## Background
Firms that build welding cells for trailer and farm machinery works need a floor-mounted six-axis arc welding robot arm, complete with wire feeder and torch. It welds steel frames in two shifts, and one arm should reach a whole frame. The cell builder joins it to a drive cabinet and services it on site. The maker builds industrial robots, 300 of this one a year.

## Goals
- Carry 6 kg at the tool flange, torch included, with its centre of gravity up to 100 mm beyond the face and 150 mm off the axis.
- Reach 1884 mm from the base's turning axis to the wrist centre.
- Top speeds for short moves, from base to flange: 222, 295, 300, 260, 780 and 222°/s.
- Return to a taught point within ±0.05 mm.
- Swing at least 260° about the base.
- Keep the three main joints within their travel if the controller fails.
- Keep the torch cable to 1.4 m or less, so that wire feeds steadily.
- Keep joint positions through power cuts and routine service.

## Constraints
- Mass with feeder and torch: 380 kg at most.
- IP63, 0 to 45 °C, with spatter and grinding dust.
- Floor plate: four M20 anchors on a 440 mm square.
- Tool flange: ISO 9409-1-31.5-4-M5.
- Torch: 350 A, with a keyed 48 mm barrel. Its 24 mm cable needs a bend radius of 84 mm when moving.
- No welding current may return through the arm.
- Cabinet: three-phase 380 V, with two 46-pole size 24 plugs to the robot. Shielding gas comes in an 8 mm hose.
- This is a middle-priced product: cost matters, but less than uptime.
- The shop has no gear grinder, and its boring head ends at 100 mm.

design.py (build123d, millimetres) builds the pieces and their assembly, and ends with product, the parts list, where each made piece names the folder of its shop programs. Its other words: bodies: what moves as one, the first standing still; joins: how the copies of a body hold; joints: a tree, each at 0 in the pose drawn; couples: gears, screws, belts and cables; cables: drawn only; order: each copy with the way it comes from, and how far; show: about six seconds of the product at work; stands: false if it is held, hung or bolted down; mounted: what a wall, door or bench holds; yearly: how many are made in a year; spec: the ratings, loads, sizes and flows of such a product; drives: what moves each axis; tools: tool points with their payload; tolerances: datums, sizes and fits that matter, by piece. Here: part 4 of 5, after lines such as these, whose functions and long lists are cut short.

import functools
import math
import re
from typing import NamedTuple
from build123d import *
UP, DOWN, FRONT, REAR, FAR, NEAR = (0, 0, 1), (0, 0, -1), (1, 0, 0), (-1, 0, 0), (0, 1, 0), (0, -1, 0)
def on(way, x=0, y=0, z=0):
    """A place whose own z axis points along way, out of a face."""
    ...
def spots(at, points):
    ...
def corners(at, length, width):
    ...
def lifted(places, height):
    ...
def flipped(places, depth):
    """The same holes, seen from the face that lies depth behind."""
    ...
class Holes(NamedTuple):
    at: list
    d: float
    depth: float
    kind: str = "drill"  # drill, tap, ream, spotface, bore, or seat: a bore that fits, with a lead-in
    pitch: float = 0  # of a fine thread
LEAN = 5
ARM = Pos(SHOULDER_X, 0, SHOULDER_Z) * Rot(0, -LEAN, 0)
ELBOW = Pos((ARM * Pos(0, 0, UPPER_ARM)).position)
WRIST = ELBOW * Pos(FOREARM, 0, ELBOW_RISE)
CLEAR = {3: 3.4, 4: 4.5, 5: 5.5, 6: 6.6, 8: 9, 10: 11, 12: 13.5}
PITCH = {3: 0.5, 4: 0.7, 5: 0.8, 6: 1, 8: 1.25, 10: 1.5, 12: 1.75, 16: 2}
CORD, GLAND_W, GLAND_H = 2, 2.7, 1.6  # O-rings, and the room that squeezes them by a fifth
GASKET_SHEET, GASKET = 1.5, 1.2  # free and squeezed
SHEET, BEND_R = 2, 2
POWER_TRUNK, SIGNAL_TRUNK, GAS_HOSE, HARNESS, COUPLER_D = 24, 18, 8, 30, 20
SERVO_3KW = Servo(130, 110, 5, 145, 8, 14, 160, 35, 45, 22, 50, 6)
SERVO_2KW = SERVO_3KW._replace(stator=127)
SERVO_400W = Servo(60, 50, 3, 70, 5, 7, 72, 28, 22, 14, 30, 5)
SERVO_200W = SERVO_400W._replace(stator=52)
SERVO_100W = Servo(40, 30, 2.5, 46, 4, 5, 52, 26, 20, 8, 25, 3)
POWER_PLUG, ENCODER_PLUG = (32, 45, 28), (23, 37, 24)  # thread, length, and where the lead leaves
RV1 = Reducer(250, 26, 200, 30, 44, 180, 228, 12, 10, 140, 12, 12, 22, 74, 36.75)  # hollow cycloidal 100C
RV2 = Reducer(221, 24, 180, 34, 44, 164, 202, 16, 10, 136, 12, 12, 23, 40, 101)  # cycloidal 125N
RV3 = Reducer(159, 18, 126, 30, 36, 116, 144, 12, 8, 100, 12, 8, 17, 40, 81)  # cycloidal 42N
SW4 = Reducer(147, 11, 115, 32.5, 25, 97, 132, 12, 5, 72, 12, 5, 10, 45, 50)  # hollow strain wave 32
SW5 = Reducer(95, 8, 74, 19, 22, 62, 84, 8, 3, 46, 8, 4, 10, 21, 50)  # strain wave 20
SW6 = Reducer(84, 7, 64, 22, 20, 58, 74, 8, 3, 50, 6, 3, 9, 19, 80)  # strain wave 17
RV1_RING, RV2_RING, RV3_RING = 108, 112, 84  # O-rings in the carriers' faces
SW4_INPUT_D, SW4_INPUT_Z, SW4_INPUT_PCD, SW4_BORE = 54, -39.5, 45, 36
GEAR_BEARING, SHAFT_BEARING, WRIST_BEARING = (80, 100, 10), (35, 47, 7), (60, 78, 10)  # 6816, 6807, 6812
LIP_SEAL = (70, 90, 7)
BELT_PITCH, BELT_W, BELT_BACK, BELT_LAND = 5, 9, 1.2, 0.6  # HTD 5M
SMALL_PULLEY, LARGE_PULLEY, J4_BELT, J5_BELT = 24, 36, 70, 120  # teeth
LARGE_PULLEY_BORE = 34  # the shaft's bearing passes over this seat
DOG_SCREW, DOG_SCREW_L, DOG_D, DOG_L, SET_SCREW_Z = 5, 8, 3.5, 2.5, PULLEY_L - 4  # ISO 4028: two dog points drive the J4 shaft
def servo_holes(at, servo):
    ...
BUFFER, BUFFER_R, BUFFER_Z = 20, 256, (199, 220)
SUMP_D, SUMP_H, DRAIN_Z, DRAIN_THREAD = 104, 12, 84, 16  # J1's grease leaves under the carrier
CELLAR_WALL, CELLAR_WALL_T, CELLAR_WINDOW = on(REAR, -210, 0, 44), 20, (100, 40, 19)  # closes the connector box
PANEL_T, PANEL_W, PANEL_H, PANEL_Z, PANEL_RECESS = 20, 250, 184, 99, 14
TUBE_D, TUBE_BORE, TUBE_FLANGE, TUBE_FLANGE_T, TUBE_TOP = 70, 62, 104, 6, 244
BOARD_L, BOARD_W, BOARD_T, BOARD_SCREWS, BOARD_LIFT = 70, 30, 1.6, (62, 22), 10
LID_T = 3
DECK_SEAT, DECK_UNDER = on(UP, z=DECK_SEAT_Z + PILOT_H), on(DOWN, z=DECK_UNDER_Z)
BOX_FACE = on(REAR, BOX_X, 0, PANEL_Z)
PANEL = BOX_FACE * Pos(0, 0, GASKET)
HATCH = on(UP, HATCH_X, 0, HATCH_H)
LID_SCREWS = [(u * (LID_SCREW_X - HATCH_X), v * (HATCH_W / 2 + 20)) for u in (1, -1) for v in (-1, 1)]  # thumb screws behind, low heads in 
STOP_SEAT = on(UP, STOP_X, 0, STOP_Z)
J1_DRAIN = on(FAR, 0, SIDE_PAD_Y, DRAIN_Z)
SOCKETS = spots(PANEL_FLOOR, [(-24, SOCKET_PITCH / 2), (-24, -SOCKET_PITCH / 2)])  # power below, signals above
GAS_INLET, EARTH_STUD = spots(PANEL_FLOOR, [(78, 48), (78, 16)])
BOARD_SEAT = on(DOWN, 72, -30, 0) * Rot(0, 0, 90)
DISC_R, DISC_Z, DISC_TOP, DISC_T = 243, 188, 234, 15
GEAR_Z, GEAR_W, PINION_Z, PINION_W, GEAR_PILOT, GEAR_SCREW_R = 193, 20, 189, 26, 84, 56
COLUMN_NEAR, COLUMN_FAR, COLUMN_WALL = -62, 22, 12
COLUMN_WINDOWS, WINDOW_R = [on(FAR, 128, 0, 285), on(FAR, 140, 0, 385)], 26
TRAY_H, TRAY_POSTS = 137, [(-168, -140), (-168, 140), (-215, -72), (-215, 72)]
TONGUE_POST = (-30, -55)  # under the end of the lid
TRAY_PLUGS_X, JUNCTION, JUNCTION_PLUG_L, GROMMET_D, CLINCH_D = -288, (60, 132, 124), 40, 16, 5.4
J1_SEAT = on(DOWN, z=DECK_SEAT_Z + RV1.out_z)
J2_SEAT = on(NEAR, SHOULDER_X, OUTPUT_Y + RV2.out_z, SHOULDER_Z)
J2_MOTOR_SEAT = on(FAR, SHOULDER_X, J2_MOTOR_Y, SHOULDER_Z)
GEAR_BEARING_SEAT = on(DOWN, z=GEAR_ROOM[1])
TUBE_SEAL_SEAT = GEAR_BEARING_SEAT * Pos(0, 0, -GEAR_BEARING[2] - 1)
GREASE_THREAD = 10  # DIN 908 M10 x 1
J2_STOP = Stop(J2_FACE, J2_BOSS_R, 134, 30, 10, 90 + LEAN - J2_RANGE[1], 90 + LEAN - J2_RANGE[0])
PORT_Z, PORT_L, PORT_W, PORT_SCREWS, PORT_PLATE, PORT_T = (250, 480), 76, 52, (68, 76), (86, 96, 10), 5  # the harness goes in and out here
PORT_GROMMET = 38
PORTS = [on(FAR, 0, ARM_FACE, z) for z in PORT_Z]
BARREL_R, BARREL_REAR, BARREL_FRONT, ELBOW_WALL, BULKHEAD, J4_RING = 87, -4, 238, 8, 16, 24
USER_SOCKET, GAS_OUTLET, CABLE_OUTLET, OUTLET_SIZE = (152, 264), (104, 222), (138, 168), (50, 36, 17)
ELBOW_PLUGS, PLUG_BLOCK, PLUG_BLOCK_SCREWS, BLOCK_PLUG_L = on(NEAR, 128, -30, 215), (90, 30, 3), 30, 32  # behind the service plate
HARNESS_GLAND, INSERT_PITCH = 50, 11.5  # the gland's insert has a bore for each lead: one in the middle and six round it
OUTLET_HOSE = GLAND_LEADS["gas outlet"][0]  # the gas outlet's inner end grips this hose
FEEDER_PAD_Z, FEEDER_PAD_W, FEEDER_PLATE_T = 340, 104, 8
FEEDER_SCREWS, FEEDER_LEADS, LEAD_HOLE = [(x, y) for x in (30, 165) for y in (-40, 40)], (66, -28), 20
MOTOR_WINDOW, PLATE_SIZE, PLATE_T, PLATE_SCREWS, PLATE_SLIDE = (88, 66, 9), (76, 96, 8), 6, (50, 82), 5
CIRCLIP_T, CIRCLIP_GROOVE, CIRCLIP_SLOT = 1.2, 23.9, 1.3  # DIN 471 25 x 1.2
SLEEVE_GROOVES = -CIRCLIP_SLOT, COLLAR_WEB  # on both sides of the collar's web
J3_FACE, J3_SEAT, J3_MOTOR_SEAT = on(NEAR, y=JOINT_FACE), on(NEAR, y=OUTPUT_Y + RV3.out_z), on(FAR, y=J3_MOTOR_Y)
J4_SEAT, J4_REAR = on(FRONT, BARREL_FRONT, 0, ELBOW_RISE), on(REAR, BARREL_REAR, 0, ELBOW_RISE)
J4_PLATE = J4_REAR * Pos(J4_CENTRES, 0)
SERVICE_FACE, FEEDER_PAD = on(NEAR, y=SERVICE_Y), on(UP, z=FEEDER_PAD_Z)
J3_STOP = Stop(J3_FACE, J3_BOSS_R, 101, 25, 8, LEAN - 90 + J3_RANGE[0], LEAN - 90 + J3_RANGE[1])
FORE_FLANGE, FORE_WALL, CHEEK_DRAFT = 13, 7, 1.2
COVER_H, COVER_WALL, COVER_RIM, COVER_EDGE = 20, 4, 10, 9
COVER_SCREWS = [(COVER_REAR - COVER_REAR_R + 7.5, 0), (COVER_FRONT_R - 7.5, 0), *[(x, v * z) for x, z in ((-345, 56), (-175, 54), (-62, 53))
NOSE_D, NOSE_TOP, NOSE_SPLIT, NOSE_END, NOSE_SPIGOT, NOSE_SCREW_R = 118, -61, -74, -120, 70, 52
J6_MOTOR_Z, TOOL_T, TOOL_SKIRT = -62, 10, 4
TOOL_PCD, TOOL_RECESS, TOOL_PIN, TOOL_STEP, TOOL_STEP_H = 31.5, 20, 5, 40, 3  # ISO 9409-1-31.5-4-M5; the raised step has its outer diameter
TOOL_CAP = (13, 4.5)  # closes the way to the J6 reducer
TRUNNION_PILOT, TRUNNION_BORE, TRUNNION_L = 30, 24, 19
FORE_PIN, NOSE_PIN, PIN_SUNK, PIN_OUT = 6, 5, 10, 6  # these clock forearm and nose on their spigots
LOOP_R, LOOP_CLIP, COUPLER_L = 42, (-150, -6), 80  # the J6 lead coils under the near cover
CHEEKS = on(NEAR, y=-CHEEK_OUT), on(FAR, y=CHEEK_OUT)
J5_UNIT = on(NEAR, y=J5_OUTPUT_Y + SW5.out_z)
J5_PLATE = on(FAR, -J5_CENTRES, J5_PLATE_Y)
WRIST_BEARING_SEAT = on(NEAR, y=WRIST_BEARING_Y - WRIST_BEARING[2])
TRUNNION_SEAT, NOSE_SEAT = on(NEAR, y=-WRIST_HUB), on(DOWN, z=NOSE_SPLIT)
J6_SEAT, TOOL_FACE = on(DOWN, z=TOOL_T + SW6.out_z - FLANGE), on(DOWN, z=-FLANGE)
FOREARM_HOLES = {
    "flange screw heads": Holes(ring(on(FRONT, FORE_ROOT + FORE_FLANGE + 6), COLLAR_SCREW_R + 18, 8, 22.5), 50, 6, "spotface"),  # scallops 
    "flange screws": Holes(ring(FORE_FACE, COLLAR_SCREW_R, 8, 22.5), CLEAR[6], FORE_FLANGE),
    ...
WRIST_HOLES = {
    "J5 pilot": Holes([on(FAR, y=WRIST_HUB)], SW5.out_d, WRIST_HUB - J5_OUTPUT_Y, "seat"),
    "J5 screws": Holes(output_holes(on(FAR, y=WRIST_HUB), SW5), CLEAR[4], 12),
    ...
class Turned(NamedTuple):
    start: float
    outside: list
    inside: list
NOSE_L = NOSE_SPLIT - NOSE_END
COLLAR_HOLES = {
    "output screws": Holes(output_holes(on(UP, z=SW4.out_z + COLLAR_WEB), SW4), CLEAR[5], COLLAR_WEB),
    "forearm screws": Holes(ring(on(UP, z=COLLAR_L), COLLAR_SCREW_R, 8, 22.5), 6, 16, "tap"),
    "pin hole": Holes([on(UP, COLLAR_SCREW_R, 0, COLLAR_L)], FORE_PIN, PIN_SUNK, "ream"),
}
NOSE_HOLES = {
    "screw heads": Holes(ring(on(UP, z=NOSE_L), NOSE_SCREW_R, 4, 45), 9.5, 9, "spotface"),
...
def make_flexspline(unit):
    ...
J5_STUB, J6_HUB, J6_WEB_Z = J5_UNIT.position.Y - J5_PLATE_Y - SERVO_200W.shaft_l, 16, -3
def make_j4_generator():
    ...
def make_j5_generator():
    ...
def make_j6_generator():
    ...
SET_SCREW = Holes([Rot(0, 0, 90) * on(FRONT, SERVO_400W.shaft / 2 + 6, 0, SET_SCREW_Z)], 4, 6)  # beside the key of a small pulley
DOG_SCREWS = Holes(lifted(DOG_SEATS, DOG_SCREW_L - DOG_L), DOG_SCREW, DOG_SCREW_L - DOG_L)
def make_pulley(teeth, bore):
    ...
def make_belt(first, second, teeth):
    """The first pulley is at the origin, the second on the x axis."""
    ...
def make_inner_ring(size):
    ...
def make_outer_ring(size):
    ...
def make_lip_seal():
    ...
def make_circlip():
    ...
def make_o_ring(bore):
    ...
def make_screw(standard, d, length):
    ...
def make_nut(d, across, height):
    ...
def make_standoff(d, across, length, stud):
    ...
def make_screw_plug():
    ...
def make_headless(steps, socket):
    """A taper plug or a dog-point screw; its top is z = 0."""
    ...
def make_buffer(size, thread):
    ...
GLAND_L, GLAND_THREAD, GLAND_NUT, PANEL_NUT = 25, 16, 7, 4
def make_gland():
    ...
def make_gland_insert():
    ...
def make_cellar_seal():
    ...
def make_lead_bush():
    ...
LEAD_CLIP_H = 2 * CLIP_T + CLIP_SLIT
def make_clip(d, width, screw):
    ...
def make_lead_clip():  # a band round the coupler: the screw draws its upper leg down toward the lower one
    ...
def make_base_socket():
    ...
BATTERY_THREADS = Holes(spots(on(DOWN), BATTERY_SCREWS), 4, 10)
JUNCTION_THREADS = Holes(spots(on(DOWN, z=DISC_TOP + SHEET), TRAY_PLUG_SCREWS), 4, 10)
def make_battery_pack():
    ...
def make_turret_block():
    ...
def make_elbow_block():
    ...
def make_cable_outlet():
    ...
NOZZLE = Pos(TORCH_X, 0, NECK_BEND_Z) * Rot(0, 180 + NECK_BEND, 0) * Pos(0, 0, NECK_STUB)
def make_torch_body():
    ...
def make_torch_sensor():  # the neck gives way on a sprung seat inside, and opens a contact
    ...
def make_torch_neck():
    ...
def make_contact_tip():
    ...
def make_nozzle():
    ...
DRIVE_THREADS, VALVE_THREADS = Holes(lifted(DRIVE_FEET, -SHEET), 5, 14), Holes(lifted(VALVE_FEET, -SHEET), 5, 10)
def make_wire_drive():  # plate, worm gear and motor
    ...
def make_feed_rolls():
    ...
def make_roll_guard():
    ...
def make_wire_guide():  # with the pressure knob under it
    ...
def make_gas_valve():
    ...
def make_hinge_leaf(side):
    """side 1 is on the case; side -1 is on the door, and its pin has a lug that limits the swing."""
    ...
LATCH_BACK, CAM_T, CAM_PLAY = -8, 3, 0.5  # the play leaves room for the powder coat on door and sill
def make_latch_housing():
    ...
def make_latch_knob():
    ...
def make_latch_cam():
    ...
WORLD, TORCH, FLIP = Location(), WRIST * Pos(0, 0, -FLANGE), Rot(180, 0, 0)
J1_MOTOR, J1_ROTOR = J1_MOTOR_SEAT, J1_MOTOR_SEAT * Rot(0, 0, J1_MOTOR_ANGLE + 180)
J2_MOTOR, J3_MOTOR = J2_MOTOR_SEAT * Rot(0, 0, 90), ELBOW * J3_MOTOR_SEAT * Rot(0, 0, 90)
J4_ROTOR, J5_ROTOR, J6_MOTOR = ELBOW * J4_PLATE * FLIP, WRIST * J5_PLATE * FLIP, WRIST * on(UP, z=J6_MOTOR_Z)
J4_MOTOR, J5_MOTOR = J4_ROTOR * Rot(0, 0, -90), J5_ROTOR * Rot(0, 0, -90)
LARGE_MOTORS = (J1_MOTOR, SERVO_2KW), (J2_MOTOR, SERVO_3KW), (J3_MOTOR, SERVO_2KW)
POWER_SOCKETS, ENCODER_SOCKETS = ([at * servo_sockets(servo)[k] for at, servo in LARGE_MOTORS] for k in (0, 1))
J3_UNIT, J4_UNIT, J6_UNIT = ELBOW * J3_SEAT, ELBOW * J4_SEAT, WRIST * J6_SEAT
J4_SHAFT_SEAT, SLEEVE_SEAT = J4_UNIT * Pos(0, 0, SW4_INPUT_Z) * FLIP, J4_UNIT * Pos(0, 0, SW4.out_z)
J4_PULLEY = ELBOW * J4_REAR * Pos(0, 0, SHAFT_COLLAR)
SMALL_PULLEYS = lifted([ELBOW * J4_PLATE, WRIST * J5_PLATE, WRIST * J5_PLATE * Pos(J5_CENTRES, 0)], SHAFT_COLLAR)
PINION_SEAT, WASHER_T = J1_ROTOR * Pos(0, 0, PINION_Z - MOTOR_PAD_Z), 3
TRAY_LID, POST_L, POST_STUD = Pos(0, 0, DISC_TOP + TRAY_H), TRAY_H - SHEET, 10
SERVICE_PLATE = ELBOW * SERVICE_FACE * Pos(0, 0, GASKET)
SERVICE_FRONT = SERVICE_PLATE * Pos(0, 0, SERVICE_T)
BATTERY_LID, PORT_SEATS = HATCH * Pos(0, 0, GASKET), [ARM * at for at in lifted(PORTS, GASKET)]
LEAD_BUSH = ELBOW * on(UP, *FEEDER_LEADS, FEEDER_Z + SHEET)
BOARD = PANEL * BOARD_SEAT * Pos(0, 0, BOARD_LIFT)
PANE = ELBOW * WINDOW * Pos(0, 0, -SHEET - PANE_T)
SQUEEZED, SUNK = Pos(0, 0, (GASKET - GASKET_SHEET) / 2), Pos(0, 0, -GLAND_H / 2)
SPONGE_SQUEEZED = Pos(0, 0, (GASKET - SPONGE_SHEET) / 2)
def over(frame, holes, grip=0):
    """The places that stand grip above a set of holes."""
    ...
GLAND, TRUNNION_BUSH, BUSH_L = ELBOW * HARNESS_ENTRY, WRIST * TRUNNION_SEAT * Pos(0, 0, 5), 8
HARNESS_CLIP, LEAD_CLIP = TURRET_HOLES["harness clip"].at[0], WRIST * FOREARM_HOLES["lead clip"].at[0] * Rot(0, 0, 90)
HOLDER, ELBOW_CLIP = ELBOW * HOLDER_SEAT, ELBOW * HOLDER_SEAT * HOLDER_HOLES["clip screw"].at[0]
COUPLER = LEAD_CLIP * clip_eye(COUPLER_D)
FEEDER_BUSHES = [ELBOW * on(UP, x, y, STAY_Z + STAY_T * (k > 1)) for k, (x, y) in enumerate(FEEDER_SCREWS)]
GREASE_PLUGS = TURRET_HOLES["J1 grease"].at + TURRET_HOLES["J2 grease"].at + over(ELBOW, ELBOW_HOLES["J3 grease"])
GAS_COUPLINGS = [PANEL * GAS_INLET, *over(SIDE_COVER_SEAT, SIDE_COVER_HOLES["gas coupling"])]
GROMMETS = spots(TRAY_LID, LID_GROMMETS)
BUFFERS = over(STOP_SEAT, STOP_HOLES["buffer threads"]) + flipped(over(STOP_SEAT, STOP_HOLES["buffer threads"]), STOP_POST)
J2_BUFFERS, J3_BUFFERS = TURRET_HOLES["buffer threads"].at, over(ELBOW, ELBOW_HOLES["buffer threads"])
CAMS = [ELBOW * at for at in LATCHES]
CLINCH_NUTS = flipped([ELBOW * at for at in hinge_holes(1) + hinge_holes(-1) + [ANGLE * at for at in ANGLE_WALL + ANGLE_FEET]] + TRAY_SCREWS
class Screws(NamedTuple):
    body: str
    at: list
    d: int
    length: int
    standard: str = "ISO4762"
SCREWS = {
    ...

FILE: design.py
    "Case hinge screw": Screws("elbow", [ELBOW * at for at in lifted(hinge_holes(1), HINGE_LEAF)], 4, 10, "ISO7380"),
    "Door hinge screw": Screws("door", [ELBOW * at for at in lifted(hinge_holes(-1), HINGE_LEAF)], 4, 10, "ISO7380"),
    "Pane screw": Screws("door", spots(ELBOW * WINDOW, PANE_SCREWS), 4, 10, "ISO7380"),
    "Rear cam screw": Screws("rear latch", flipped(CAMS[:1], CAM_T - LATCH_BACK), 5, 10, "ISO7380"),
    "Front cam screw": Screws("front latch", flipped(CAMS[1:], CAM_T - LATCH_BACK), 5, 10, "ISO7380"),
    "J4 output screw": Screws("forearm", over(J4_UNIT, COLLAR_HOLES["output screws"]), 5, 20),
    "Forearm screw": Screws("forearm", over(J4_UNIT, COLLAR_HOLES["forearm screws"], FORE_FLANGE), 6, 25),
    "J5 case screw": Screws("forearm", over(WRIST, FOREARM_HOLES["J5 case screws"], SW5.flange), 3, 16),
    "J5 motor screw": Screws("forearm", servo_holes(J5_MOTOR * Pos(0, 0, SERVO_200W.flange), SERVO_200W), 5, 12),
    "J5 motor set screw, thread lock": Screws("J5 rotor", over(SMALL_PULLEYS[1], SET_SCREW), 4, 6, "ISO4026"),
    "J5 input set screw, thread lock": Screws("J5 input", over(SMALL_PULLEYS[2], SET_SCREW), 4, 6, "ISO4026"),
    "J5 plate screw, thread lock": Screws("forearm", over(WRIST, FOREARM_HOLES["plate screws"], PLATE_T), 5, 16),
    "Forearm cover screw": Screws("forearm", [WRIST * at for cheek in CHEEKS for at in spots(cheek * Pos(0, 0, GASKET + COVER_H - 10), COVER_SCREWS)], 4, 20),
    "Lead clip screw, thread lock": Screws("forearm", lifted([LEAD_CLIP], LEAD_CLIP_H), 5, 12),
    "J5 output screw": Screws("wrist", over(WRIST, WRIST_HOLES["key ways and screw heads"], -WRIST_HOLES["key ways and screw heads"].depth), 4, 16),
    "Trunnion screw": Screws("wrist", over(WRIST, WRIST_HOLES["trunnion screws"], TRUNNION_L - 4), 4, 25),
    "Nose screw": Screws("wrist", over(WRIST, WRIST_HOLES["nose screws"], NOSE_L - 9), 5, 45),
    "J6 motor screw": Screws("wrist", over(WRIST * NOSE_SEAT, NOSE_HOLES["motor screws"], SERVO_100W.flange), 4, 14),
    "J6 case screw": Screws("wrist", over(WRIST * NOSE_SEAT, NOSE_HOLES["J6 case screws"], SW6.flange), 3, 12),
    "J6 input screw, thread lock": Screws("J6 rotor", [J6_UNIT * Pos(0, 0, J6_WEB_Z)], 3, 12),
    "Flange screw, thread lock": Screws("flange", over(WRIST * TOOL_FACE, TOOL_HOLES["screw heads"], -TOOL_HOLES["screw heads"].depth), 3, 10),
    "Bracket screw": Screws("flange", over(TORCH, BRACKET_HOLES["screw heads"], -6), 5, 25),
    "Clamp screw": Screws("flange", over(TORCH, CLAMP_HOLES["lap screw heads"], -7), 6, 20),
    "Cap screw": Screws("flange", over(TORCH, CAP_HOLES["screw heads"], -CAP_HOLES["screw heads"].depth), 5, 30),
}


def screws(name):
    _, places, d, length, standard = SCREWS[name]
    return [at * make_screw(standard, d, length) for at in places]


if __name__ == "__main__":
    port_plate, motor_plate, cover, cover_gasket = make_port_plate(), make_motor_plate(), make_forearm_cover(), make_forearm_gasket()
    socket, grease_plug, lip_seal, port_gasket, circlip = make_base_socket(), make_screw_plug(), make_lip_seal(), make_port_gasket(), make_circlip()
    j1_buffer, j2_buffer, j3_buffer = make_buffer(BUFFER, 6), make_buffer(J2_STOP.buffer, J2_STOP.stud), make_buffer(J3_STOP.buffer, J3_STOP.stud)
    dog_screw = make_headless(Turned(-DOG_SCREW_L, [(DOG_D - PLAY, DOG_L - DOG_SCREW_L), (DOG_SCREW, 0)], []), 2.5)
    port_grommet = spun(-3, [(PORT_GROMMET + 6, 0), (PORT_GROMMET, PORT_T), (PORT_GROMMET + 6, PORT_T + 3)], [(HARNESS, PORT_T + 3)])
    feeder_bush = spun(-SHEET - FEEDER_PLATE_T, [(BUSH_D - 2 * PLAY, 0), (22, BUSH_FLANGE)], [(8.4, BUSH_FLANGE)])
    feeder_washer, roof_cap = spun(0, [(16, BUSH_WASHER)], [(8.4, BUSH_WASHER)]), spun(-SHEET - 2, [(ACCESS_D + 1.5, -SHEET), (ACCESS_D, 0), (ACCESS_D + 4, 1.5)])
    lap_pin = spun(0, [(LAP_PIN, 2 * PIN_SUNK)])
    core_cap = spun(-COLUMN_WALL - 2, [(2 * WINDOW_R + 3, -COLUMN_WALL), (2 * WINDOW_R, 0), (2 * WINDOW_R + 8, 2)])
    thumb_screw = spun(-12, [(5, 0), (10, 4), (20, 9)])
    gas_coupling = spun(-12, [(16, 0), (38, 4), (22, 9), (14, 14)], [(6, 14)])
    grommet = spun(-2, [(GROMMET_D + 2, 0), (GROMMET_D, LID_T), (GROMMET_D + 4, LID_T + 2)], [(11.4, LID_T + 2)])
    standoff, post = make_standoff(3, 5.5, BOARD_LIFT, 6), make_standoff(6, 10, POST_L, POST_STUD)
    clinch_nut, harness_clip = spun(-0.9, [(CLINCH_D, 0), (7.9, 2)], [(4, 2)]), make_clip(HARNESS, 15, 6)
    case_leaf, door_leaf = make_hinge_leaf(1), make_hinge_leaf(-1)
    latch_housing, latch_knob, latch_cam = make_latch_housing(), make_latch_knob(), make_latch_cam()
    assembly = Compound(children=[
        make_base(),  # Base-1
        STOP_SEAT * make_stop_block(),  # Stop block-1
        *[at * j1_buffer for at in BUFFERS],  # J1 buffer
        J1_DRAIN * Pos(0, 0, -2) * make_headless(Turned(-10, [(DRAIN_THREAD, 0)], []), 8),  # Drain screw-1
        CELLAR_WALL * make_cellar_seal(),  # Cellar grommet-1
        BOX_FACE * SQUEEZED * make_panel_gasket(),  # Panel gasket-1
        PANEL * make_connector_panel(),  # Connector panel-1
        *[PANEL * at * socket for at in SOCKETS],  # Base socket
        *[at * gas_coupling for at in GAS_COUPLINGS],  # Gas coupling
        PANEL * EARTH_STUD * Pos(0, 0, PANEL_RECESS - PANEL_T) * FLIP * make_nut(6, 10, 5.2),  # Earth nut-1
        *[at * standoff for at in corners(PANEL * BOARD_SEAT, *BOARD_SCREWS)],  # Board standoff
        BOARD * make_battery_board(),  # Battery board-1
        HATCH * SPONGE_SQUEEZED * make_lid_gasket(),  # Lid gasket-1
        BATTERY_LID * make_battery_lid(),  # Battery lid-1
        BATTERY_LID * FLIP * make_battery_pack(),  # Battery pack-1
        *[at * thumb_screw for at in spots(BATTERY_LID * Pos(0, 0, LID_T), LID_SCREWS[:2])],  # Thumb screw
        DECK_UNDER * FLIP * make_cable_tube(),  # Cable tube-1
        DECK_UNDER * SUNK * make_o_ring(TUBE_D),  # Tube O-ring-1

        J1_SEAT * make_reducer_case(RV1, SUMP_D),  # J1 reducer case-1
        J1_SEAT * make_reducer_carrier(RV1, RV1_RING),  # J1 reducer carrier-1
        J1_SEAT * make_input_sleeve(),  # J1 reducer input-1
        J1_SEAT * SUNK * make_o_ring(RV1.pilot),  # J1 case O-ring-1
        J1_SEAT * Pos(0, 0, RV1.out_z) * SUNK * make_o_ring(RV1_RING),  # J1 carrier O-ring-1
        Pos(0, 0, GEAR_Z) * make_centre_gear(),  # Centre gear-1
        GEAR_BEARING_SEAT * FLIP * make_inner_ring(GEAR_BEARING),  # Gear bearing inner ring-1
        GEAR_BEARING_SEAT * FLIP * make_outer_ring(GEAR_BEARING),  # Gear bearing outer ring-1
        make_turret(),  # Turret-1
        TUBE_SEAL_SEAT * FLIP * lip_seal,  # Lip seal-1
        J1_MOTOR * make_servo_stator(SERVO_2KW),  # 2 kW servo stator-1
        J1_ROTOR * make_servo_rotor(SERVO_2KW),  # 2 kW servo rotor-1
        J1_MOTOR * make_servo_brake(SERVO_2KW),  # 2 kW servo brake-1
        J1_MOTOR * make_servo_encoder(SERVO_2KW),  # 2 kW servo encoder-1
        PINION_SEAT * make_pinion(),  # Pinion-1
        PINION_SEAT * FLIP * spun(0, [(32, WASHER_T)], [(CLEAR[6], WASHER_T)]),  # End washer-1
        *[at * SUNK * make_o_ring(servo.spigot) for at, servo in LARGE_MOTORS],  # Motor O-ring
        *[at * make_motor_plug(POWER_PLUG) for at in POWER_SOCKETS],  # Power plug
        *[at * make_motor_plug(ENCODER_PLUG) for at in ENCODER_SOCKETS],  # Encoder plug
        *[at * grease_plug for at in GREASE_PLUGS],  # Grease plug
        *[at * Pos(0, 0, COLUMN_FAR) * core_cap for at in COLUMN_WINDOWS],  # Core cap
        make_cable_tray(),  # Cable tray-1
        make_turret_block(),  # Turret plug block-1
        Pos(*TONGUE_POST, DISC_TOP) * spun(0, [(22, SHEET)], [(CLEAR[6], SHEET)]),  # Post washer-1
        *[at * post for at in spots(on(UP, z=DISC_TOP + SHEET), [*TRAY_POSTS, TONGUE_POST])],  # Tray post
        TRAY_LID * make_tray_lid(),  # Tray lid-1
        *[at * grommet for at in GROMMETS],  # Grommet
        SIDE_COVER_SEAT * make_side_cover(),  # Side cover-1
        HARNESS_CLIP * harness_clip,  # Harness clip-1
        *[at * j2_buffer for at in J2_BUFFERS],  # J2 buffer

        J2_SEAT * make_reducer_case(RV2, RV2.bore),  # J2 reducer case-1
        J2_SEAT * Rot(0, 0, LEAN) * make_reducer_carrier(RV2, RV2_RING),  # J2 reducer carrier-1
        J2_SEAT * make_input_gear(RV2, J2_SEAT, J2_MOTOR_SEAT),  # J2 reducer input-1
        J2_SEAT * SUNK * make_o_ring(RV2.pilot),  # J2 case O-ring-1
        J2_SEAT * Pos(0, 0, RV2.out_z) * SUNK * make_o_ring(RV2_RING),  # J2 carrier O-ring-1
        J2_MOTOR * make_servo_stator(SERVO_3KW),  # 3 kW servo stator-1
        J2_MOTOR_SEAT * make_servo_rotor(SERVO_3KW),  # 3 kW servo rotor-1
        J2_MOTOR * make_servo_brake(SERVO_3KW),  # 3 kW servo brake-1
        J2_MOTOR * make_servo_encoder(SERVO_3KW),  # 3 kW servo encoder-1
        ARM * make_upper_arm(),  # Upper arm-1
        *[ARM * at * SQUEEZED * port_gasket for at in PORTS],  # Port gasket
        *[at * Rot(0, 0, angle) * port_plate for at in PORT_SEATS for angle in (0, 180)],  # Port plate
        *[at * port_grommet for at in PORT_SEATS],  # Port grommet

        J3_UNIT * make_reducer_case(RV3, RV3.bore),  # J3 reducer case-1
        J3_UNIT * Rot(0, 0, LEAN) * make_reducer_carrier(RV3, RV3_RING),  # J3 reducer carrier-1
        J3_UNIT * make_input_gear(RV3, J3_SEAT, J3_MOTOR_SEAT),  # J3 reducer input-1
        J3_UNIT * SUNK * make_o_ring(RV3.pilot),  # J3 case O-ring-1
        J3_UNIT * Pos(0, 0, RV3.out_z) * SUNK * make_o_ring(RV3_RING),  # J3 carrier O-ring-1
        J3_MOTOR * make_servo_stator(SERVO_2KW),  # 2 kW servo stator-2
        ELBOW * J3_MOTOR_SEAT * make_servo_rotor(SERVO_2KW),  # 2 kW servo rotor-2
        J3_MOTOR * make_servo_brake(SERVO_2KW),  # 2 kW servo brake-2
        J3_MOTOR * make_servo_encoder(SERVO_2KW),  # 2 kW servo encoder-2
        ELBOW * make_elbow_housing(),  # Elbow housing-1
        *[at * j3_buffer for at in J3_BUFFERS],  # J3 buffer
        GLAND * make_gland(),  # Cable gland-1
        GLAND * make_gland_insert(),  # Gland insert-1
        GLAND * Pos(0, 0, -ELBOW_WALL) * FLIP * make_nut(HARNESS_GLAND, 60, GLAND_NUT),  # Gland nut-1
        HOLDER * make_harness_bracket(),  # Harness bracket-1
        ELBOW_CLIP * harness_clip,  # Harness clip-2
        ELBOW * J4_REAR * SQUEEZED * make_rear_gasket(),  # Rear gasket-1
        ELBOW * J4_REAR * Pos(0, 0, GASKET) * make_rear_cover(),  # Rear cover-1
        ELBOW * SERVICE_FACE * SPONGE_SQUEEZED * make_service_gasket(),  # Service gasket-1
        SERVICE_PLATE * make_service_plate(),  # Service plate-1
        SERVICE_FRONT * Pos(*USER_SOCKET) * spun(-14, [(24, 0), (42, 4), (34, 14)], [(12, 4), (24, 14)]),  # User socket-1
        SERVICE_PLATE * Pos(*USER_SOCKET) * FLIP * make_nut(24, 30, PANEL_NUT),  # Socket nut-1
        SERVICE_FRONT * Pos(*GAS_OUTLET) * spun(-14, [(16, 0), (29, 4), (20, 16)], [(OUTLET_HOSE, 0), (GAS_HOSE, 16)]),  # Gas outlet-1

        SERVICE_PLATE * Pos(*GAS_OUTLET) * FLIP * make_nut(16, 20, PANEL_NUT),  # Outlet nut-1
        SERVICE_FRONT * Pos(*CABLE_OUTLET) * make_cable_outlet(),  # Cable outlet-1
        ELBOW * ELBOW_PLUGS * make_elbow_block(),  # Elbow plug block-1

        J4_UNIT * make_reducer_case(SW4, SW4_INPUT_D),  # J4 circular spline-1
        J4_UNIT * make_flexspline(SW4),  # J4 flexspline-1
        J4_UNIT * make_j4_generator(),  # J4 wave generator-1
        J4_SHAFT_SEAT * make_j4_shaft(),  # J4 shaft-1
        ELBOW * J4_REAR * FLIP * make_inner_ring(SHAFT_BEARING),  # Shaft bearing inner ring-1
        ELBOW * J4_REAR * FLIP * make_outer_ring(SHAFT_BEARING),  # Shaft bearing outer ring-1
        J4_PULLEY * make_pulley(LARGE_PULLEY, LARGE_PULLEY_BORE),  # Large pulley-1
        *[at * dog_screw for at in over(J4_PULLEY, DOG_SCREWS)],  # Dog screw, thread lock
        *[at * make_pulley(SMALL_PULLEY, SERVO_400W.shaft) for at in SMALL_PULLEYS],  # Small pulley
        J4_PULLEY * make_belt(LARGE_PULLEY, SMALL_PULLEY, J4_BELT),  # J4 belt-1
        ELBOW * J4_PLATE * motor_plate,  # Motor plate-1
        J4_MOTOR * make_servo_stator(SERVO_400W),  # 400 W servo stator-1
        J4_ROTOR * make_servo_rotor(SERVO_400W),  # 400 W servo rotor-1
        J4_MOTOR * make_servo_brake(SERVO_400W),  # 400 W servo brake-1
        J4_MOTOR * make_servo_encoder(SERVO_400W),  # 400 W servo encoder-1
        J4_UNIT * make_collar(),  # Collar-1
        J4_UNIT * COLLAR_HOLES["pin hole"].at[0] * Pos(0, 0, -PIN_SUNK) * spun(0, [(FORE_PIN, PIN_SUNK + PIN_OUT)]),  # Forearm pin-1
        SLEEVE_SEAT * make_cable_sleeve(),  # Cable sleeve-1
        *[SLEEVE_SEAT * Pos(0, 0, z + (CIRCLIP_SLOT - CIRCLIP_T) / 2) * circlip for z in SLEEVE_GROOVES],  # Sleeve circlip
        WRIST * make_forearm(),  # Forearm-1
        *[WRIST * cheek * SQUEEZED * cover_gasket for cheek in CHEEKS],  # Forearm gasket
        *[WRIST * cheek * Pos(0, 0, GASKET) * cover for cheek in CHEEKS],  # Forearm cover

        WRIST * J5_UNIT * make_reducer_case(SW5, SERVO_200W.shaft),  # J5 circular spline-1
        WRIST * J5_UNIT * make_flexspline(SW5),  # J5 flexspline-1
        WRIST * J5_UNIT * make_j5_generator(),  # J5 wave generator-1
        SMALL_PULLEYS[1] * make_belt(SMALL_PULLEY, SMALL_PULLEY, J5_BELT),  # J5 belt-1
        WRIST * J5_PLATE * motor_plate,  # Motor plate-2
        J5_MOTOR * make_servo_stator(SERVO_200W),  # 200 W servo stator-1
        J5_ROTOR * make_servo_rotor(SERVO_200W),  # 200 W servo rotor-1
        J5_MOTOR * make_servo_brake(SERVO_200W),  # 200 W servo brake-1
        J5_MOTOR * make_servo_encoder(SERVO_200W),  # 200 W servo encoder-1
        WRIST * make_wrist_body(),  # Wrist body-1
        WRIST * TRUNNION_SEAT * make_trunnion(),  # Trunnion-1
        TRUNNION_BUSH * spun(0, [(TRUNNION_BORE, BUSH_L)], [(8, BUSH_L)]),  # Trunnion bush-1
        LEAD_CLIP * make_lead_clip(),  # Lead clip-1
        COUPLER * spun(-COUPLER_L / 2, [(COUPLER_D - 4, 12 - COUPLER_L / 2), (COUPLER_D, COUPLER_L / 2 - 12), (COUPLER_D - 4, COUPLER_L / 2)]),  # Lead coupler-1
        WRIST * WRIST_BEARING_SEAT * FLIP * make_inner_ring(WRIST_BEARING),  # Wrist bearing inner ring-1
        WRIST * WRIST_BEARING_SEAT * FLIP * make_outer_ring(WRIST_BEARING),  # Wrist bearing outer ring-1

        WRIST * NOSE_SEAT * make_wrist_nose(),  # Wrist nose-1
        WRIST * NOSE_SEAT * NOSE_HOLES["pin hole"].at[0] * Pos(0, 0, -PIN_SUNK) * spun(0, [(NOSE_PIN, PIN_SUNK + PIN_OUT)]),  # Nose pin-1
        J6_MOTOR * make_servo_stator(SERVO_100W),  # 100 W servo stator-1
        J6_MOTOR * make_servo_rotor(SERVO_100W),  # 100 W servo rotor-1
        J6_MOTOR * make_servo_brake(SERVO_100W),  # 100 W servo brake-1
        J6_MOTOR * make_servo_encoder(SERVO_100W),  # 100 W servo encoder-1
        J6_UNIT * make_reducer_case(SW6, J6_HUB),  # J6 circular spline-1
        J6_UNIT * make_flexspline(SW6),  # J6 flexspline-1
        J6_UNIT * make_j6_generator(),  # J6 wave generator-1
        WRIST * on(DOWN, z=NOSE_END + LIP_SEAL[2]) * lip_seal,  # Lip seal-2
        WRIST * TOOL_FACE * make_tool_flange(),  # Tool flange-1
        WRIST * TOOL_FACE * spun(-TOOL_T, [(TOOL_CAP[0], TOOL_CAP[1] - TOOL_T)]),  # Sealing cap-1
        TORCH * Pos(TOOL_PCD / 2, 0, -6) * spun(0, [(TOOL_PIN, 16)]),  # Tool pin-1
        TORCH * make_torch_bracket(),  # Torch bracket-1
        TORCH * make_torch_clamp(),  # Torch clamp-1
        *[at * lap_pin for at in over(TORCH, BRACKET_HOLES["dowel holes"], -PIN_SUNK)],  # Clamp pin
        TORCH * on(FRONT, CLAMP_BACK, 0, CLAMP_MID) * spun(0, [(TORCH_KEY, 10)]),  # Key pin-1
        TORCH * make_clamp_cap(),  # Clamp cap-1
        TORCH * Pos(TORCH_X, 0) * make_torch_body(),  # Torch body-1
        TORCH * Pos(TORCH_X, 0) * make_torch_sensor(),  # Collision sensor-1
        TORCH * Pos(TORCH_X, 0) * make_torch_neck(),  # Torch neck-1
        TORCH * Pos(TORCH_X, 0, CLAMP_TOP) * spun(0, [(TORCH_D + 7, 10)], [(TORCH_D, 10)]),  # Torch ring-1
        TORCH * NOZZLE * make_contact_tip(),  # Contact tip-1
        TORCH * NOZZLE * make_nozzle(),  # Gas nozzle-1

        ELBOW * FEEDER_PAD * make_feeder_insulator(),  # Feeder insulator-1
        ELBOW * FEEDER_PAD * Pos(0, 0, INSULATOR_T) * make_feeder_plate(),  # Feeder plate-1
        ELBOW * make_feeder_case(),  # Feeder case-1
        ELBOW * ANGLE * make_feeder_angle(),  # Feeder angle-1
        ELBOW * STAY * make_feeder_stay(),  # Feeder stay-1
        *[at * feeder_bush for at in FEEDER_BUSHES],  # Feeder bush
        *[at * feeder_washer for at in lifted(FEEDER_BUSHES, BUSH_FLANGE)],  # Feeder washer
        *[at * roof_cap for at in spots(ELBOW * on(UP, z=FEEDER_TOP), FEEDER_SCREWS)],  # Roof cap
        LEAD_BUSH * make_lead_bush(),  # Lead bush-1
        ELBOW * make_feeder_sill(),  # Feeder sill-1
        ELBOW * make_wire_drive(),  # Wire drive-1
        ELBOW * make_feed_rolls(),  # Feed rolls-1
        ELBOW * make_roll_guard(),  # Roll guard-1
        ELBOW * make_wire_guide(),  # Wire guide-1
        ELBOW * make_gas_valve(),  # Gas valve-1
        ELBOW * INLET_SEAT * spun(-12, [(INLET_D, 0), (20, 3)], [(4, 3)]),  # Wire inlet-1
        ELBOW * INLET_SEAT * Pos(0, 0, -SHEET) * FLIP * make_nut(INLET_D, 17, PANEL_NUT),  # Inlet nut-1
        ELBOW * WELD_SEAT * spun(-24, [(WELD_SOCKET_D, 0), (36, 12)], [(13, 12)]),  # Welding socket-1
        ELBOW * WELD_SEAT * Pos(0, 0, -SHEET) * FLIP * make_nut(24, 30, PANEL_NUT),  # Socket nut-2
        ELBOW * EURO_SEAT * spun(-16, [(EURO_D, 0), (46, 3), (33, 16)], [(5, 16)]),  # Torch connector-1
        ELBOW * EURO_SEAT * Pos(0, 0, -SHEET - STAY_T) * FLIP * make_nut(EURO_D, 36, PANEL_NUT),  # Connector nut-1
        ELBOW * EURO_SEAT * spun(3, [(48, 16), (58, 84), (55, 97), (52, PLUG_L)], [(33, 17), (5, PLUG_L)]),  # Torch plug-1
        *[ELBOW * at * case_leaf for at in HINGES],  # Hinge case leaf
        *[ELBOW * at * door_leaf for at in HINGES],  # Hinge door leaf
        *[at * clinch_nut for at in CLINCH_NUTS],  # Clinch nut
        ELBOW * make_feeder_door(),  # Feeder door-1
        PANE * make_feeder_window(),  # Feeder window-1
        *[at * FLIP * make_nut(4, 7, 5) for at in spots(PANE, PANE_SCREWS)],  # Pane nut
        *[at * latch_housing for at in CAMS],  # Latch housing
        *[at * latch_knob for at in CAMS],  # Latch knob
        *[at * latch_cam for at in CAMS],  # Latch cam
        *[at * make_nut(LATCH_D, 24, PANEL_NUT) for at in flipped(CAMS, SHEET)],  # Latch nut

        *screws("Stop screw"),  # Stop screw
        *screws("Panel screw"),  # Panel screw
        *screws("Socket screw"),  # Socket screw
        *screws("Earth screw"),  # Earth screw
        *screws("Board screw"),  # Board screw
        *screws("Battery screw"),  # Battery screw
        *screws("Battery lid screw"),  # Battery lid screw
        *screws("Base earth screw"),  # Base earth screw
        *screws("J1 carrier screw"),  # J1 carrier screw
        *screws("Tube screw"),  # Tube screw
        *screws("Gear screw, thread lock"),  # Gear screw, thread lock
        *screws("Pinion screw, thread lock"),  # Pinion screw, thread lock
        *screws("J1 case screw"),  # J1 case screw
        *screws("J1 motor screw"),  # J1 motor screw
        *screws("J2 case screw"),  # J2 case screw
        *screws("J2 motor screw"),  # J2 motor screw
        *screws("J2 input screw, thread lock"),  # J2 input screw, thread lock
        *screws("Column screw"),  # Column screw
        *screws("Tray block screw"),  # Tray block screw
        *screws("Tray screw, thread lock"),  # Tray screw, thread lock
        *screws("Tray lid screw"),  # Tray lid screw
        *screws("Side cover screw"),  # Side cover screw
        *screws("Turret clip screw"),  # Turret clip screw
        *screws("J2 output screw"),  # J2 output screw
        *screws("J3 output screw"),  # J3 output screw
        *screws("Port screw"),  # Port screw
        *screws("Recess screw"),  # Recess screw
        *screws("Bleed screw, thread lock"),  # Bleed screw, thread lock
        *screws("J3 case screw"),  # J3 case screw
        *screws("J3 motor screw"),  # J3 motor screw
        *screws("J3 input screw, thread lock"),  # J3 input screw, thread lock
        *screws("Web screw"),  # Web screw
        *screws("J4 case screw"),  # J4 case screw
        *screws("J4 shaft screw, thread lock"),  # J4 shaft screw, thread lock
        *screws("J4 motor screw"),  # J4 motor screw
        *screws("J4 motor set screw, thread lock"),  # J4 motor set screw, thread lock
        *screws("J4 plate screw, thread lock"),  # J4 plate screw, thread lock
        *screws("Rear cover screw"),  # Rear cover screw
        *screws("Service screw"),  # Service screw
        *screws("Elbow block screw"),  # Elbow block screw
        *screws("Harness bracket screw, thread lock"),  # Harness bracket screw, thread lock
        *screws("Elbow clip screw, thread lock"),  # Elbow clip screw, thread lock
        *screws("Feeder screw"),  # Feeder screw
        *screws("Sill screw, thread lock"),  # Sill screw, thread lock
        *screws("Drive screw, thread lock"),  # Drive screw, thread lock
        *screws("Angle floor screw, thread lock"),  # Angle floor screw, thread lock
        *screws("Angle end screw, thread lock"),  # Angle end screw, thread lock
        *screws("Case hinge screw"),  # Case hinge screw
        *screws("Door hinge screw"),  # Door hinge screw
        *screws("Pane screw"),  # Pane screw
        *screws("Rear cam screw"),  # Rear cam screw
        *screws("Front cam screw"),  # Front cam screw
        *screws("J4 output screw"),  # J4 output screw
        *screws("Forearm screw"),  # Forearm screw
        *screws("J5 case screw"),  # J5 case screw
        *screws("J5 motor screw"),  # J5 motor screw
        *screws("J5 motor set screw, thread lock"),  # J5 motor set screw, thread lock
        *screws("J5 input set screw, thread lock"),  # J5 input set screw, thread lock
        *screws("J5 plate screw, thread lock"),  # J5 plate screw, thread lock
        *screws("Forearm cover screw"),  # Forearm cover screw
        *screws("Lead clip screw, thread lock"),  # Lead clip screw, thread lock
        *screws("J5 output screw"),  # J5 output screw
        *screws("Trunnion screw"),  # Trunnion screw
        *screws("Nose screw"),  # Nose screw
        *screws("J6 motor screw"),  # J6 motor screw
        *screws("J6 case screw"),  # J6 case screw
        *screws("J6 input screw, thread lock"),  # J6 input screw, thread lock
        *screws("Flange screw, thread lock"),  # Flange screw, thread lock
        *screws("Bracket screw"),  # Bracket screw
        *screws("Clamp screw"),  # Clamp screw
        *screws("Cap screw"),  # Cap screw
    ])


# ================================================================ the product

YELLOW, BLACK, WHITE, AMBER = "#f0a519 paint", "#151515 paint", "#f2f0ea plastic", "#d9952b plastic"
CAST_ALLOY, ALLOY, SHEET_STEEL, GEAR_STEEL = "aluminium A356", "aluminium 6061-T6", "steel DC01", "case-hardening steel 16MnCr5"
MADE = {
    "Base": ("cast iron", BLACK), "Connector panel": (ALLOY, BLACK), "Panel gasket": ("rubber NBR", "black rubber"),
    "Battery lid": (SHEET_STEEL, BLACK), "Lid gasket": ("foam", "black rubber"), "Battery board": ("FR4", "green plastic"), "Stop block": ("steel C45", "blackened steel"),
    "Cable tube": ("steel C45", "steel"), "Centre gear": (GEAR_STEEL, "steel"), "Pinion": (GEAR_STEEL, "steel"),
    "Turret": ("ductile iron", YELLOW), "Cable tray": (SHEET_STEEL, YELLOW), "Tray lid": (SHEET_STEEL, YELLOW), "Side cover": (CAST_ALLOY, BLACK),
    "Upper arm": ("ductile iron", YELLOW), "Port plate": ("mild steel S235", YELLOW), "Port gasket": ("rubber NBR", "black rubber"),
    "Elbow housing": (CAST_ALLOY, YELLOW), "Rear cover": (CAST_ALLOY, YELLOW), "Rear gasket": ("rubber NBR", "black rubber"),
    "Service plate": ("aluminium 5052-H32", YELLOW), "Service gasket": ("foam", "black rubber"), "Motor plate": ("mild steel S235", "zinc steel"),
    "J4 shaft": ("steel C45", "steel"), "Collar": (ALLOY, YELLOW), "Cable sleeve": ("mild steel S235", "steel"),
    "Forearm": (CAST_ALLOY, YELLOW), "Forearm cover": (CAST_ALLOY, BLACK), "Forearm gasket": ("rubber NBR", "black rubber"),
    "Wrist body": (CAST_ALLOY, YELLOW), "Trunnion": ("steel C45", "steel"), "Wrist nose": (ALLOY, YELLOW), "Tool flange": ("steel C45", "blackened steel"),
    "Torch bracket": (ALLOY, "aluminium"), "Torch clamp": (ALLOY, "aluminium"), "Clamp cap": (ALLOY, "aluminium"),
    "Feeder plate": ("aluminium 5052-H32", YELLOW), "Feeder case": ("aluminium 5052-H32", YELLOW), "Feeder sill": ("aluminium 5052-H32", YELLOW),
    "Feeder angle": ("aluminium 5052-H32", YELLOW), "Feeder door": ("aluminium 5052-H32", YELLOW), "Feeder window": ("PC", "clear"),
    "Feeder stay": ("mild steel S235", "zinc steel"), "Feeder insulator": ("PC", "black plastic"), "Harness bracket": ("mild steel S235", "zinc steel"),
}


def xyz(place, x=0, y=0, z=0):
    return [round(v, 3) for v in (place * Pos(x, y, z)).position]


def axis(place):
    return [round(v, 6) for v in Plane(place).z_dir]


def tapped(holes, pitch=0):
    return [{"male": False, "d": holes.d, "pitch": pitch or PITCH[holes.d], "from": xyz(at), "to": xyz(at, z=-holes.depth)} for at in holes.at]


def stud(d, pitch, length, at=WORLD):
    return [{"male": True, "d": d, "pitch": pitch, "from": xyz(at), "to": xyz(at, z=-length)}]


def bought(name, material, finish, grams, threads=(), **more):
    return {"bought": name, "material": material, "finish": finish, "grams": grams, **({"threads": list(threads)} if threads else {}), **more}


def servo_pieces(size, servo, rating, grams):
    """The size is the motor's shaft power. Its losses, some 10 to 15% of that, go through its flange into the casting."""
    name = f"AC servo motor {size}, {rating}, 24 V spring brake, multi-turn absolute encoder, keyed shaft with oil seal, IP65"
    sockets = [stud(plug[0], 1.5, 10, at * FLIP)[0] for at, plug in zip(servo_sockets(servo), (POWER_PLUG, ENCODER_PLUG)) if servo.frame > 100]
    return {
        f"{size} servo stator": bought(name, "steel", BLACK, round(0.55 * grams)),
        f"{size} servo rotor": bought(name, "steel", "steel", round(0.25 * grams), tapped(end_thread(servo))),
        f"{size} servo brake": bought(name, "steel", BLACK, round(0.16 * grams)),
        f"{size} servo encoder": bought(name, "aluminium", BLACK, round(0.04 * grams), sockets),
    }


def reducer_pieces(joint, parts, name, unit, grams, input_threads=()):
    threads = (), tapped(output_threads(unit)), input_threads
    return {f"{joint} {part}": bought(name, "steel", "steel", weight, holes) for part, weight, holes in zip(parts, grams, threads)}


def bearing_pieces(piece, number, size, grams):
    name = f"ball bearing {number}, {size[0]} x {size[1]} x {size[2]}"
    return {f"{piece} {ring} ring": bought(name, "bearing steel", "steel", grams / 2) for ring in ("inner", "outer")}


def panel_nut(d, pitch, grams):
    return bought(f"panel nut M{d}x{pitch}", "brass", "nickel", grams, tapped(Holes([on(DOWN)], d, PANEL_NUT), pitch))


def pulley(teeth, bore, grams, threads):
    return bought(f"timing pulley HTD 5M, {teeth} teeth, {BELT_W} mm belt, bore {bore}", "aluminium 6061", "aluminium", grams, tapped(threads))


def buffer(size, thread, finish, grams):
    return bought(f"polyurethane buffer {size} x {size}, 95 Shore A, on a steel plate with M{thread} stud", "rubber", finish, grams, stud(thread, PITCH[thread], thread + 4))


def belt(teeth):
    return bought(f"timing belt HTD 5M, {BELT_W} wide, endless, {teeth * BELT_PITCH} long, {teeth} teeth", "rubber", "black rubber", teeth // 6, flexible=True)


CYCLOIDAL, STRAIN_WAVE = ("reducer case", "reducer carrier", "reducer input"), ("circular spline", "flexspline", "wave generator")
O_RINGS = {"Tube": TUBE_D, "Motor": SERVO_3KW.spigot, "J1 case": RV1.pilot, "J1 carrier": RV1_RING, "J2 case": RV2.pilot, "J2 carrier": RV2_RING, "J3 case": RV3.pilot, "J3 carrier": RV3_RING}
TORCH_NAME = "robot MIG torch 350 A, air cooled, 32 degree neck, insulated keyed barrel with sprung collision sensor"
DRIVE_NAME = "insulated MIG feed unit, four rolls, geared motor 24 V 80 W with encoder"
HINGE_NAME, LATCH_NAME = "torque hinge 27 x 64, 1.5 N m, stop at 110 degrees", "quarter-turn latch with wing knob, threaded insert and friction ring"
GLAND_NAME = "split cable gland M50 x 1.5 with slit multi-hole sealing insert, 4 bores of 8 and 3 of 6 mm, IP66"
PAINTED_OVER = ("J2 output screw", "J3 output screw", "Bleed screw, thread lock", "Forearm screw", "Service screw", "Tray lid screw")
PIECES = {
    **{name: {"folder": name.lower().replace(" ", "_"), "material": material, "finish": finish} for name, (material, finish) in MADE.items()},
    **servo_pieces("3 kW", SERVO_3KW, "14.3 N m, 2000 rpm (5000 peak), brake 20 N m", 15000),
    **servo_pieces("2 kW", SERVO_2KW, "9.55 N m, 2000 rpm (4500 peak), brake 15 N m", 12000),
    **servo_pieces("400 W", SERVO_400W, "1.27 N m, 3000 rpm (6500 peak), brake 1.5 N m", 1700),
    **servo_pieces("200 W", SERVO_200W, "0.64 N m, 3000 rpm (6500 peak), brake 1.5 N m", 1300),
    **servo_pieces("100 W", SERVO_100W, "0.32 N m, 3000 rpm (6500 peak), brake 0.32 N m", 650),
    **reducer_pieces("J1", CYCLOIDAL, "hollow cycloidal reducer 100C, ratio 36.75, 980 N m, with main bearings and seal", RV1, (8900, 9300, 1300), tapped(RV1_INPUT)),
    **reducer_pieces("J2", CYCLOIDAL, "cycloidal reducer 125N, ratio 101, 1225 N m, with main bearings, seal and input gear", RV2, (5800, 7650, 450)),
    **reducer_pieces("J3", CYCLOIDAL, "cycloidal reducer 42N, ratio 81, 412 N m, with main bearings, seal and input gear", RV3, (2600, 3300, 400)),
    **reducer_pieces("J4", STRAIN_WAVE, "hollow strain wave reducer size 32, ratio 50, with crossed roller bearing and seals", SW4, (2200, 1100, 600), tapped(SW4_INPUT)),
    **reducer_pieces("J5", STRAIN_WAVE, "strain wave reducer size 20, ratio 50, with input shaft, crossed roller bearing and seals", SW5, (650, 450, 200)),
    **reducer_pieces("J6", STRAIN_WAVE, "strain wave reducer size 17, ratio 80, with crossed roller bearing", SW6, (350, 270, 80)),
    **bearing_pieces("Gear bearing", "6816-2RS", GEAR_BEARING, 150),
    **bearing_pieces("Shaft bearing", "6807-2RS C3", SHAFT_BEARING, 30),  # C3: the pressed seat widens a thin inner ring
    **bearing_pieces("Wrist bearing", "6812-2RS C3", WRIST_BEARING, 104),
    **{f"{place} O-ring": {"bought": f"ORING {bore}x{CORD}"} for place, bore in O_RINGS.items()},
    "Lip seal": bought("rotary shaft seal 70 x 90 x 7, type A, NBR", "rubber NBR", "black rubber", 25),
    "Large pulley": pulley(LARGE_PULLEY, LARGE_PULLEY_BORE, 72, DOG_SCREWS),
    "Small pulley": pulley(SMALL_PULLEY, SERVO_400W.shaft, 41, SET_SCREW),
    "J4 belt": belt(J4_BELT),
    "J5 belt": belt(J5_BELT),
    "Sleeve circlip": bought("shaft circlip DIN 471 25 x 1.2, groove 23.9 x 1.3", "spring steel", "blackened spring steel", 1.8),
    "End washer": bought("shaft end washer 6.6 x 32 x 3", "steel", "blackened steel", 18),
    "Grease plug": bought("screw plug DIN908 M10x1 with sealing ring", "steel", "zinc steel", 7, stud(GREASE_THREAD, 1, 8)),
    "Drain screw": bought("taper screw plug DIN906 M16x1.5, steel, hexagon socket 8", "steel", "blackened steel", 13, stud(DRAIN_THREAD, 1.5, 10)),
    "Dog screw, thread lock": bought("set screw ISO 4028 M5 x 8, dog point", "steel", "blackened steel", 0.8, stud(DOG_SCREW, 0.8, DOG_SCREW_L - DOG_L)),
    "J1 buffer": buffer(BUFFER, 6, "black rubber", 15),
    "J2 buffer": buffer(J2_STOP.buffer, J2_STOP.stud, AMBER, 48),
    "J3 buffer": buffer(J3_STOP.buffer, J3_STOP.stud, AMBER, 27),
    "Thumb screw": bought("knurled thumb screw M5 x 12", "steel", "blackened steel", 16, stud(5, 0.8, 12)),
    "Board standoff": bought("male-female hexagon standoff M3 x 10 + 6", "brass", "brass", 2, stud(3, 0.5, 6) + tapped(Holes([on(UP, z=BOARD_LIFT)], 3, 7.5))),
    "Tray post": bought(f"male-female hexagon standoff M6 x {POST_L} + {POST_STUD}", "steel", "zinc steel", 92, stud(6, 1, POST_STUD) + tapped(Holes([on(UP, z=POST_L)], 6, 15))),
    "Post washer": bought("large washer ISO 7094, 6.6 x 22 x 2", "steel", "zinc steel", 5),
    "Core cap": bought("rubber blanking cap for a 52 mm cored hole, 12 mm wall", "rubber", "black rubber", 35),
    "Sealing cap": bought("sealing end cap 13 x 4.5, NBR on a steel cup", "rubber NBR", "black rubber", 1),
    "Lead bush": bought("split rubber bush for a 20 mm hole, bores of 8 and 6 mm", "rubber", "black rubber", 6),
    "Trunnion bush": bought("split rubber bush for a 24 mm hole, grips an 8 mm cable", "rubber", "black rubber", 4),
    "Cellar grommet": bought("split rubber cable entry for a 100 x 40 opening, bores of 24, 18 and 8 mm, IP65", "rubber", "black rubber", 75),
    "Port grommet": bought("split rubber grommet for a 38 mm hole, 5 mm panel, grips a 30 mm harness", "rubber", "black rubber", 8),
    "Feeder bush": bought("insulating shoulder bush for M8, 11.8 x 10, flange 22 x 2, glass-epoxy", "FR4", "green plastic", 2),
    "Roof cap": bought("snap-in blanking cap for a 16 mm hole in 2 mm sheet", "PA6", "#f0a519 plastic", 1),
    "Base socket": bought("heavy-duty panel socket size 24 B, 46 poles, keyed, 500 V 16 A, two locking levers, with gasket", "aluminium", "black paint", 330),
    "Battery pack": bought("encoder battery pack, 2 lithium thionyl A cells 3.6 V 7.2 Ah, with thermal fuse, in a holder with lead and plug", "ABS", "blue plastic", 90, tapped(BATTERY_THREADS)),
    "Turret plug block": bought("junction box with 9 keyed ways and their plugs, two of them for gas, 630 V 25 A, IP65", "PA6", "grey plastic", 1100, tapped(JUNCTION_THREADS)),
    "Elbow plug block": bought("coupler block with 3 keyed hybrid ways and their plugs, each 4 power and 8 signal contacts, 630 V 14 A", "PA6", "grey plastic", 210),
    "Lead coupler": bought("inline hybrid coupler pair 20 x 80, keyed, 4 power and 8 signal contacts, 630 V 14 A", "PA6", "black plastic", 40),
    "Power plug": bought("angled motor power and brake plug M32, keyed, 500 V 46 A", "aluminium", "grey paint", 120, tapped(Holes([on(DOWN)], POWER_PLUG[0], 11), 1.5)),
    "Encoder plug": bought("angled encoder plug M23, keyed", "zinc", "nickel", 80, tapped(Holes([on(DOWN)], ENCODER_PLUG[0], 11), 1.5)),
    "Cable gland": bought(GLAND_NAME, "PA6", "black plastic", 52, stud(HARNESS_GLAND, 1.5, GLAND_THREAD)),
    "Gland insert": bought(GLAND_NAME, "rubber NBR", "black rubber", 20),
    "Gland nut": bought("split locknut M50 x 1.5", "PA6", "black plastic", 10, tapped(Holes([on(DOWN)], HARNESS_GLAND, GLAND_NUT), 1.5)),
    "Harness clip": bought("rubber-lined cable clip for a 30 mm harness, one M6 screw", "steel", "zinc steel", 22),
    "Lead clip": bought("rubber-lined cable clip for a 20 mm coupler, one M5 screw", "steel", "zinc steel", 12),

    "Grommet": bought("split rubber grommet for a 16 mm hole, 3 mm panel", "rubber", "black rubber", 1),
    "Cable outlet": bought("oval blind grommet for a 50 x 36 hole, 4 mm panel", "rubber", "black rubber", 18),
    "Gas coupling": bought("gas bulkhead coupling M16 x 1.5 with shut-off, 8 mm hose", "brass", "nickel", 62, stud(16, 1.5, 12)),
    "Gas outlet": bought(f"reducing gas bulkhead push-in fitting M16 x 1.5 with shut-off, {OUTLET_HOSE} mm hose inside, {GAS_HOSE} mm outside", "PA6", "black plastic", 14, stud(16, 1.5, 14)),
    "User socket": bought("circular panel socket M24, 9 poles, keyed, 60 V 5 A", "PA6", "black plastic", 28, stud(24, 1.5, 14)),
    "Welding socket": bought("welding current panel socket 35-50, 400 A, insulated", "brass", "black plastic", 110, stud(WELD_SOCKET_D, 1.5, 24)),
    "Wire inlet": bought("wire inlet guide M12 x 1, insulating", "acetal (POM)", "black plastic", 4, stud(INLET_D, 1, 12)),
    "Torch connector": bought("Euro torch connector, panel side, insulated", "brass", "brass", 190, stud(EURO_D, 1.5, 16) + stud(33, 2, 13, on(UP, z=16))),
    "Torch plug": bought("Euro torch plug with kink guard", "PA6", "black plastic", 380, tapped(Holes([on(DOWN, z=3)], 33, 14), 2)),
    "Socket nut": panel_nut(24, 1.5, 11), "Outlet nut": panel_nut(16, 1.5, 5), "Inlet nut": panel_nut(INLET_D, 1, 5),
    "Connector nut": panel_nut(EURO_D, 1.5, 14), "Latch nut": panel_nut(LATCH_D, 1.5, 6),
    "Torch body": bought(TORCH_NAME, "brass", "black plastic", 550),
    "Collision sensor": bought(TORCH_NAME, "steel", "black plastic", 300),
    "Torch neck": bought(TORCH_NAME, "brass", "black plastic", 400),
    "Torch ring": bought(TORCH_NAME, "aluminium", "chrome", 15),
    "Contact tip": bought(TORCH_NAME, "copper", "copper", 130),
    "Gas nozzle": bought(TORCH_NAME, "copper", "nickel", 180),
    "Wire drive": bought(DRIVE_NAME, "aluminium", "#6c6c68 paint", 2900, tapped(DRIVE_THREADS)),
    "Feed rolls": bought(DRIVE_NAME, "steel", "steel", 600),
    "Roll guard": bought(DRIVE_NAME, "ABS", "#a2a29e plastic", 140),
    "Wire guide": bought(DRIVE_NAME, "acetal (POM)", WHITE, 70),
    "Gas valve": bought("gas solenoid valve 2/2, 24 V 6 W", "brass", "brass", 160, tapped(VALVE_THREADS)),
    "Hinge case leaf": bought(HINGE_NAME, "zinc", "black paint", 34),
    "Hinge door leaf": bought(HINGE_NAME, "zinc", "black paint", 40),
    "Latch housing": bought(LATCH_NAME, "PA6", WHITE, 12, stud(LATCH_D, 1.5, -LATCH_BACK - PLAY)),
    "Latch knob": bought(LATCH_NAME, "PA6", WHITE, 4, tapped(Holes([on(DOWN, z=LATCH_BACK - CAM_T + 0.3)], 5, 11.7))),
    "Latch cam": bought(LATCH_NAME, "steel", "zinc steel", 18),
    "Earth nut": {"bought": "ISO4032 M6"}, "Clinch nut": {"bought": "CLINCH M4"}, "Pane nut": {"bought": "ISO10511 M4"}, "Tool pin": {"bought": "ISO2338 5x16"},
    "Forearm pin": {"bought": "ISO2338 6x16"}, "Nose pin": {"bought": "ISO2338 5x16"}, "Clamp pin": {"bought": "ISO2338 6x20"}, "Key pin": {"bought": "ISO2338 5x10"},
    "Feeder washer": {"bought": "ISO7089 M8"},
    **{name: {"bought": f"{s.standard} M{s.d}x{s.length}", "finish": YELLOW if name in PAINTED_OVER else "blackened steel"} for name, s in SCREWS.items()},
}


def copies(*names):
    """A screw's name stands for all its copies, any other for its first, "Name-2" for that one and "Name-1-4" for the run."""
    found = []
    for name in names:
        piece, *numbers = re.split(r"-(?=\d)", name)
        first, last = (int(numbers[0]), int(numbers[-1])) if numbers else (1, len(SCREWS[piece].at) if piece in SCREWS else 1)
        found += [f"{piece}-{k}" for k in range(first, last + 1)]
    return found


def servo(size, number=1, parts=("stator", "rotor", "brake", "encoder")):
    return [f"{size} servo {part}-{number}" for part in parts]


def casing(size, number=1):
    return servo(size, number, ("stator", "brake", "encoder"))


def reducer(joint):
    return [f"{joint} {part}" for part in (CYCLOIDAL if joint < "J4" else STRAIN_WAVE)]


def bearing(name):
    return [f"{name} bearing inner ring", f"{name} bearing outer ring"]


TORCH_PARTS = "Torch body", "Collision sensor", "Torch neck", "Torch ring", "Contact tip", "Gas nozzle"
BODIES = {
    "base": ["Base"],
    "turret": ["Turret", "J1 reducer case", "J1 case O-ring", "Gear bearing outer ring", "Lip seal-1", *casing("2 kW"), *casing("3 kW"), "Motor O-ring-1-2", "Power plug-1-2",
               "Encoder plug-1-2", "Grease plug-1-4", "Core cap-1-2", "Cable tray", "Turret plug block", "Post washer", "Tray post-1-5", "Tray lid", "Grommet-1-2", "Side cover", "Gas coupling-2", "Harness clip",
               "J2 reducer case", "J2 case O-ring", "J2 buffer-1-2", "Clinch nut-13-14"],
    "J1 gear": ["Centre gear", "J1 reducer input", "Gear bearing inner ring"],
    "J1 rotor": ["2 kW servo rotor-1", "Pinion", "End washer"],
    "J2 rotor": ["3 kW servo rotor", "J2 reducer input"],
    "upper arm": ["Upper arm", "J2 reducer carrier", "J2 carrier O-ring", "J3 reducer carrier", "J3 carrier O-ring", "Port gasket-1-2", "Port plate-1-4", "Port grommet-1-2"],
    "elbow": ["Elbow housing", "J3 reducer case", "J3 case O-ring", *casing("2 kW", 2), "Motor O-ring-3", "Power plug-3", "Encoder plug-3", "Grease plug-5", "J3 buffer-1-2",
              "Feeder insulator", "Feeder stay", "Feeder bush-1-4", "Feeder washer-1-4", "Roof cap-1-4",
              "Cable gland", "Gland insert", "Harness bracket", "Harness clip-2", "Gland nut", "Lead bush", "Feeder angle", "Clinch nut-9-12", "Rear gasket", "Rear cover", "Service gasket", "Service plate", "User socket", "Socket nut-1-2", "Gas outlet", "Outlet nut", "Cable outlet",
              "Elbow plug block", "J4 circular spline", "Shaft bearing outer ring", "J4 belt", "Motor plate-1", *casing("400 W"), "Feeder plate", "Feeder case", "Feeder sill", "Wire drive",
              "Feed rolls", "Roll guard", "Wire guide", "Gas valve", "Wire inlet", "Inlet nut", "Welding socket", "Torch connector", "Connector nut", "Torch plug", "Hinge case leaf-1-2", "Clinch nut-1-4"],
    "J3 rotor": ["2 kW servo rotor-2", "J3 reducer input"],
    "J4 shaft": ["J4 shaft", "J4 wave generator", "Shaft bearing inner ring", "Large pulley", "Dog screw, thread lock-1-2"],
    "J4 rotor": ["400 W servo rotor", "Small pulley-1"],
    "forearm": ["Forearm", "Collar", "J4 flexspline", "Cable sleeve", "Sleeve circlip-1-2", "Forearm gasket-1-2", "Forearm cover-1-2", "J5 circular spline", "J5 belt", "Motor plate-2", *casing("200 W"),
                "Wrist bearing outer ring", "Forearm pin", "Lead clip", "Lead coupler"],
    "J5 input": ["J5 wave generator", "Small pulley-3"],
    "J5 rotor": ["200 W servo rotor", "Small pulley-2"],
    "wrist": ["Wrist body", "J5 flexspline", "Trunnion", "Wrist bearing inner ring", "Wrist nose", *casing("100 W"), "J6 circular spline", "Lip seal-2", "Trunnion bush", "Nose pin"],
    "J6 rotor": ["100 W servo rotor", "J6 wave generator"],
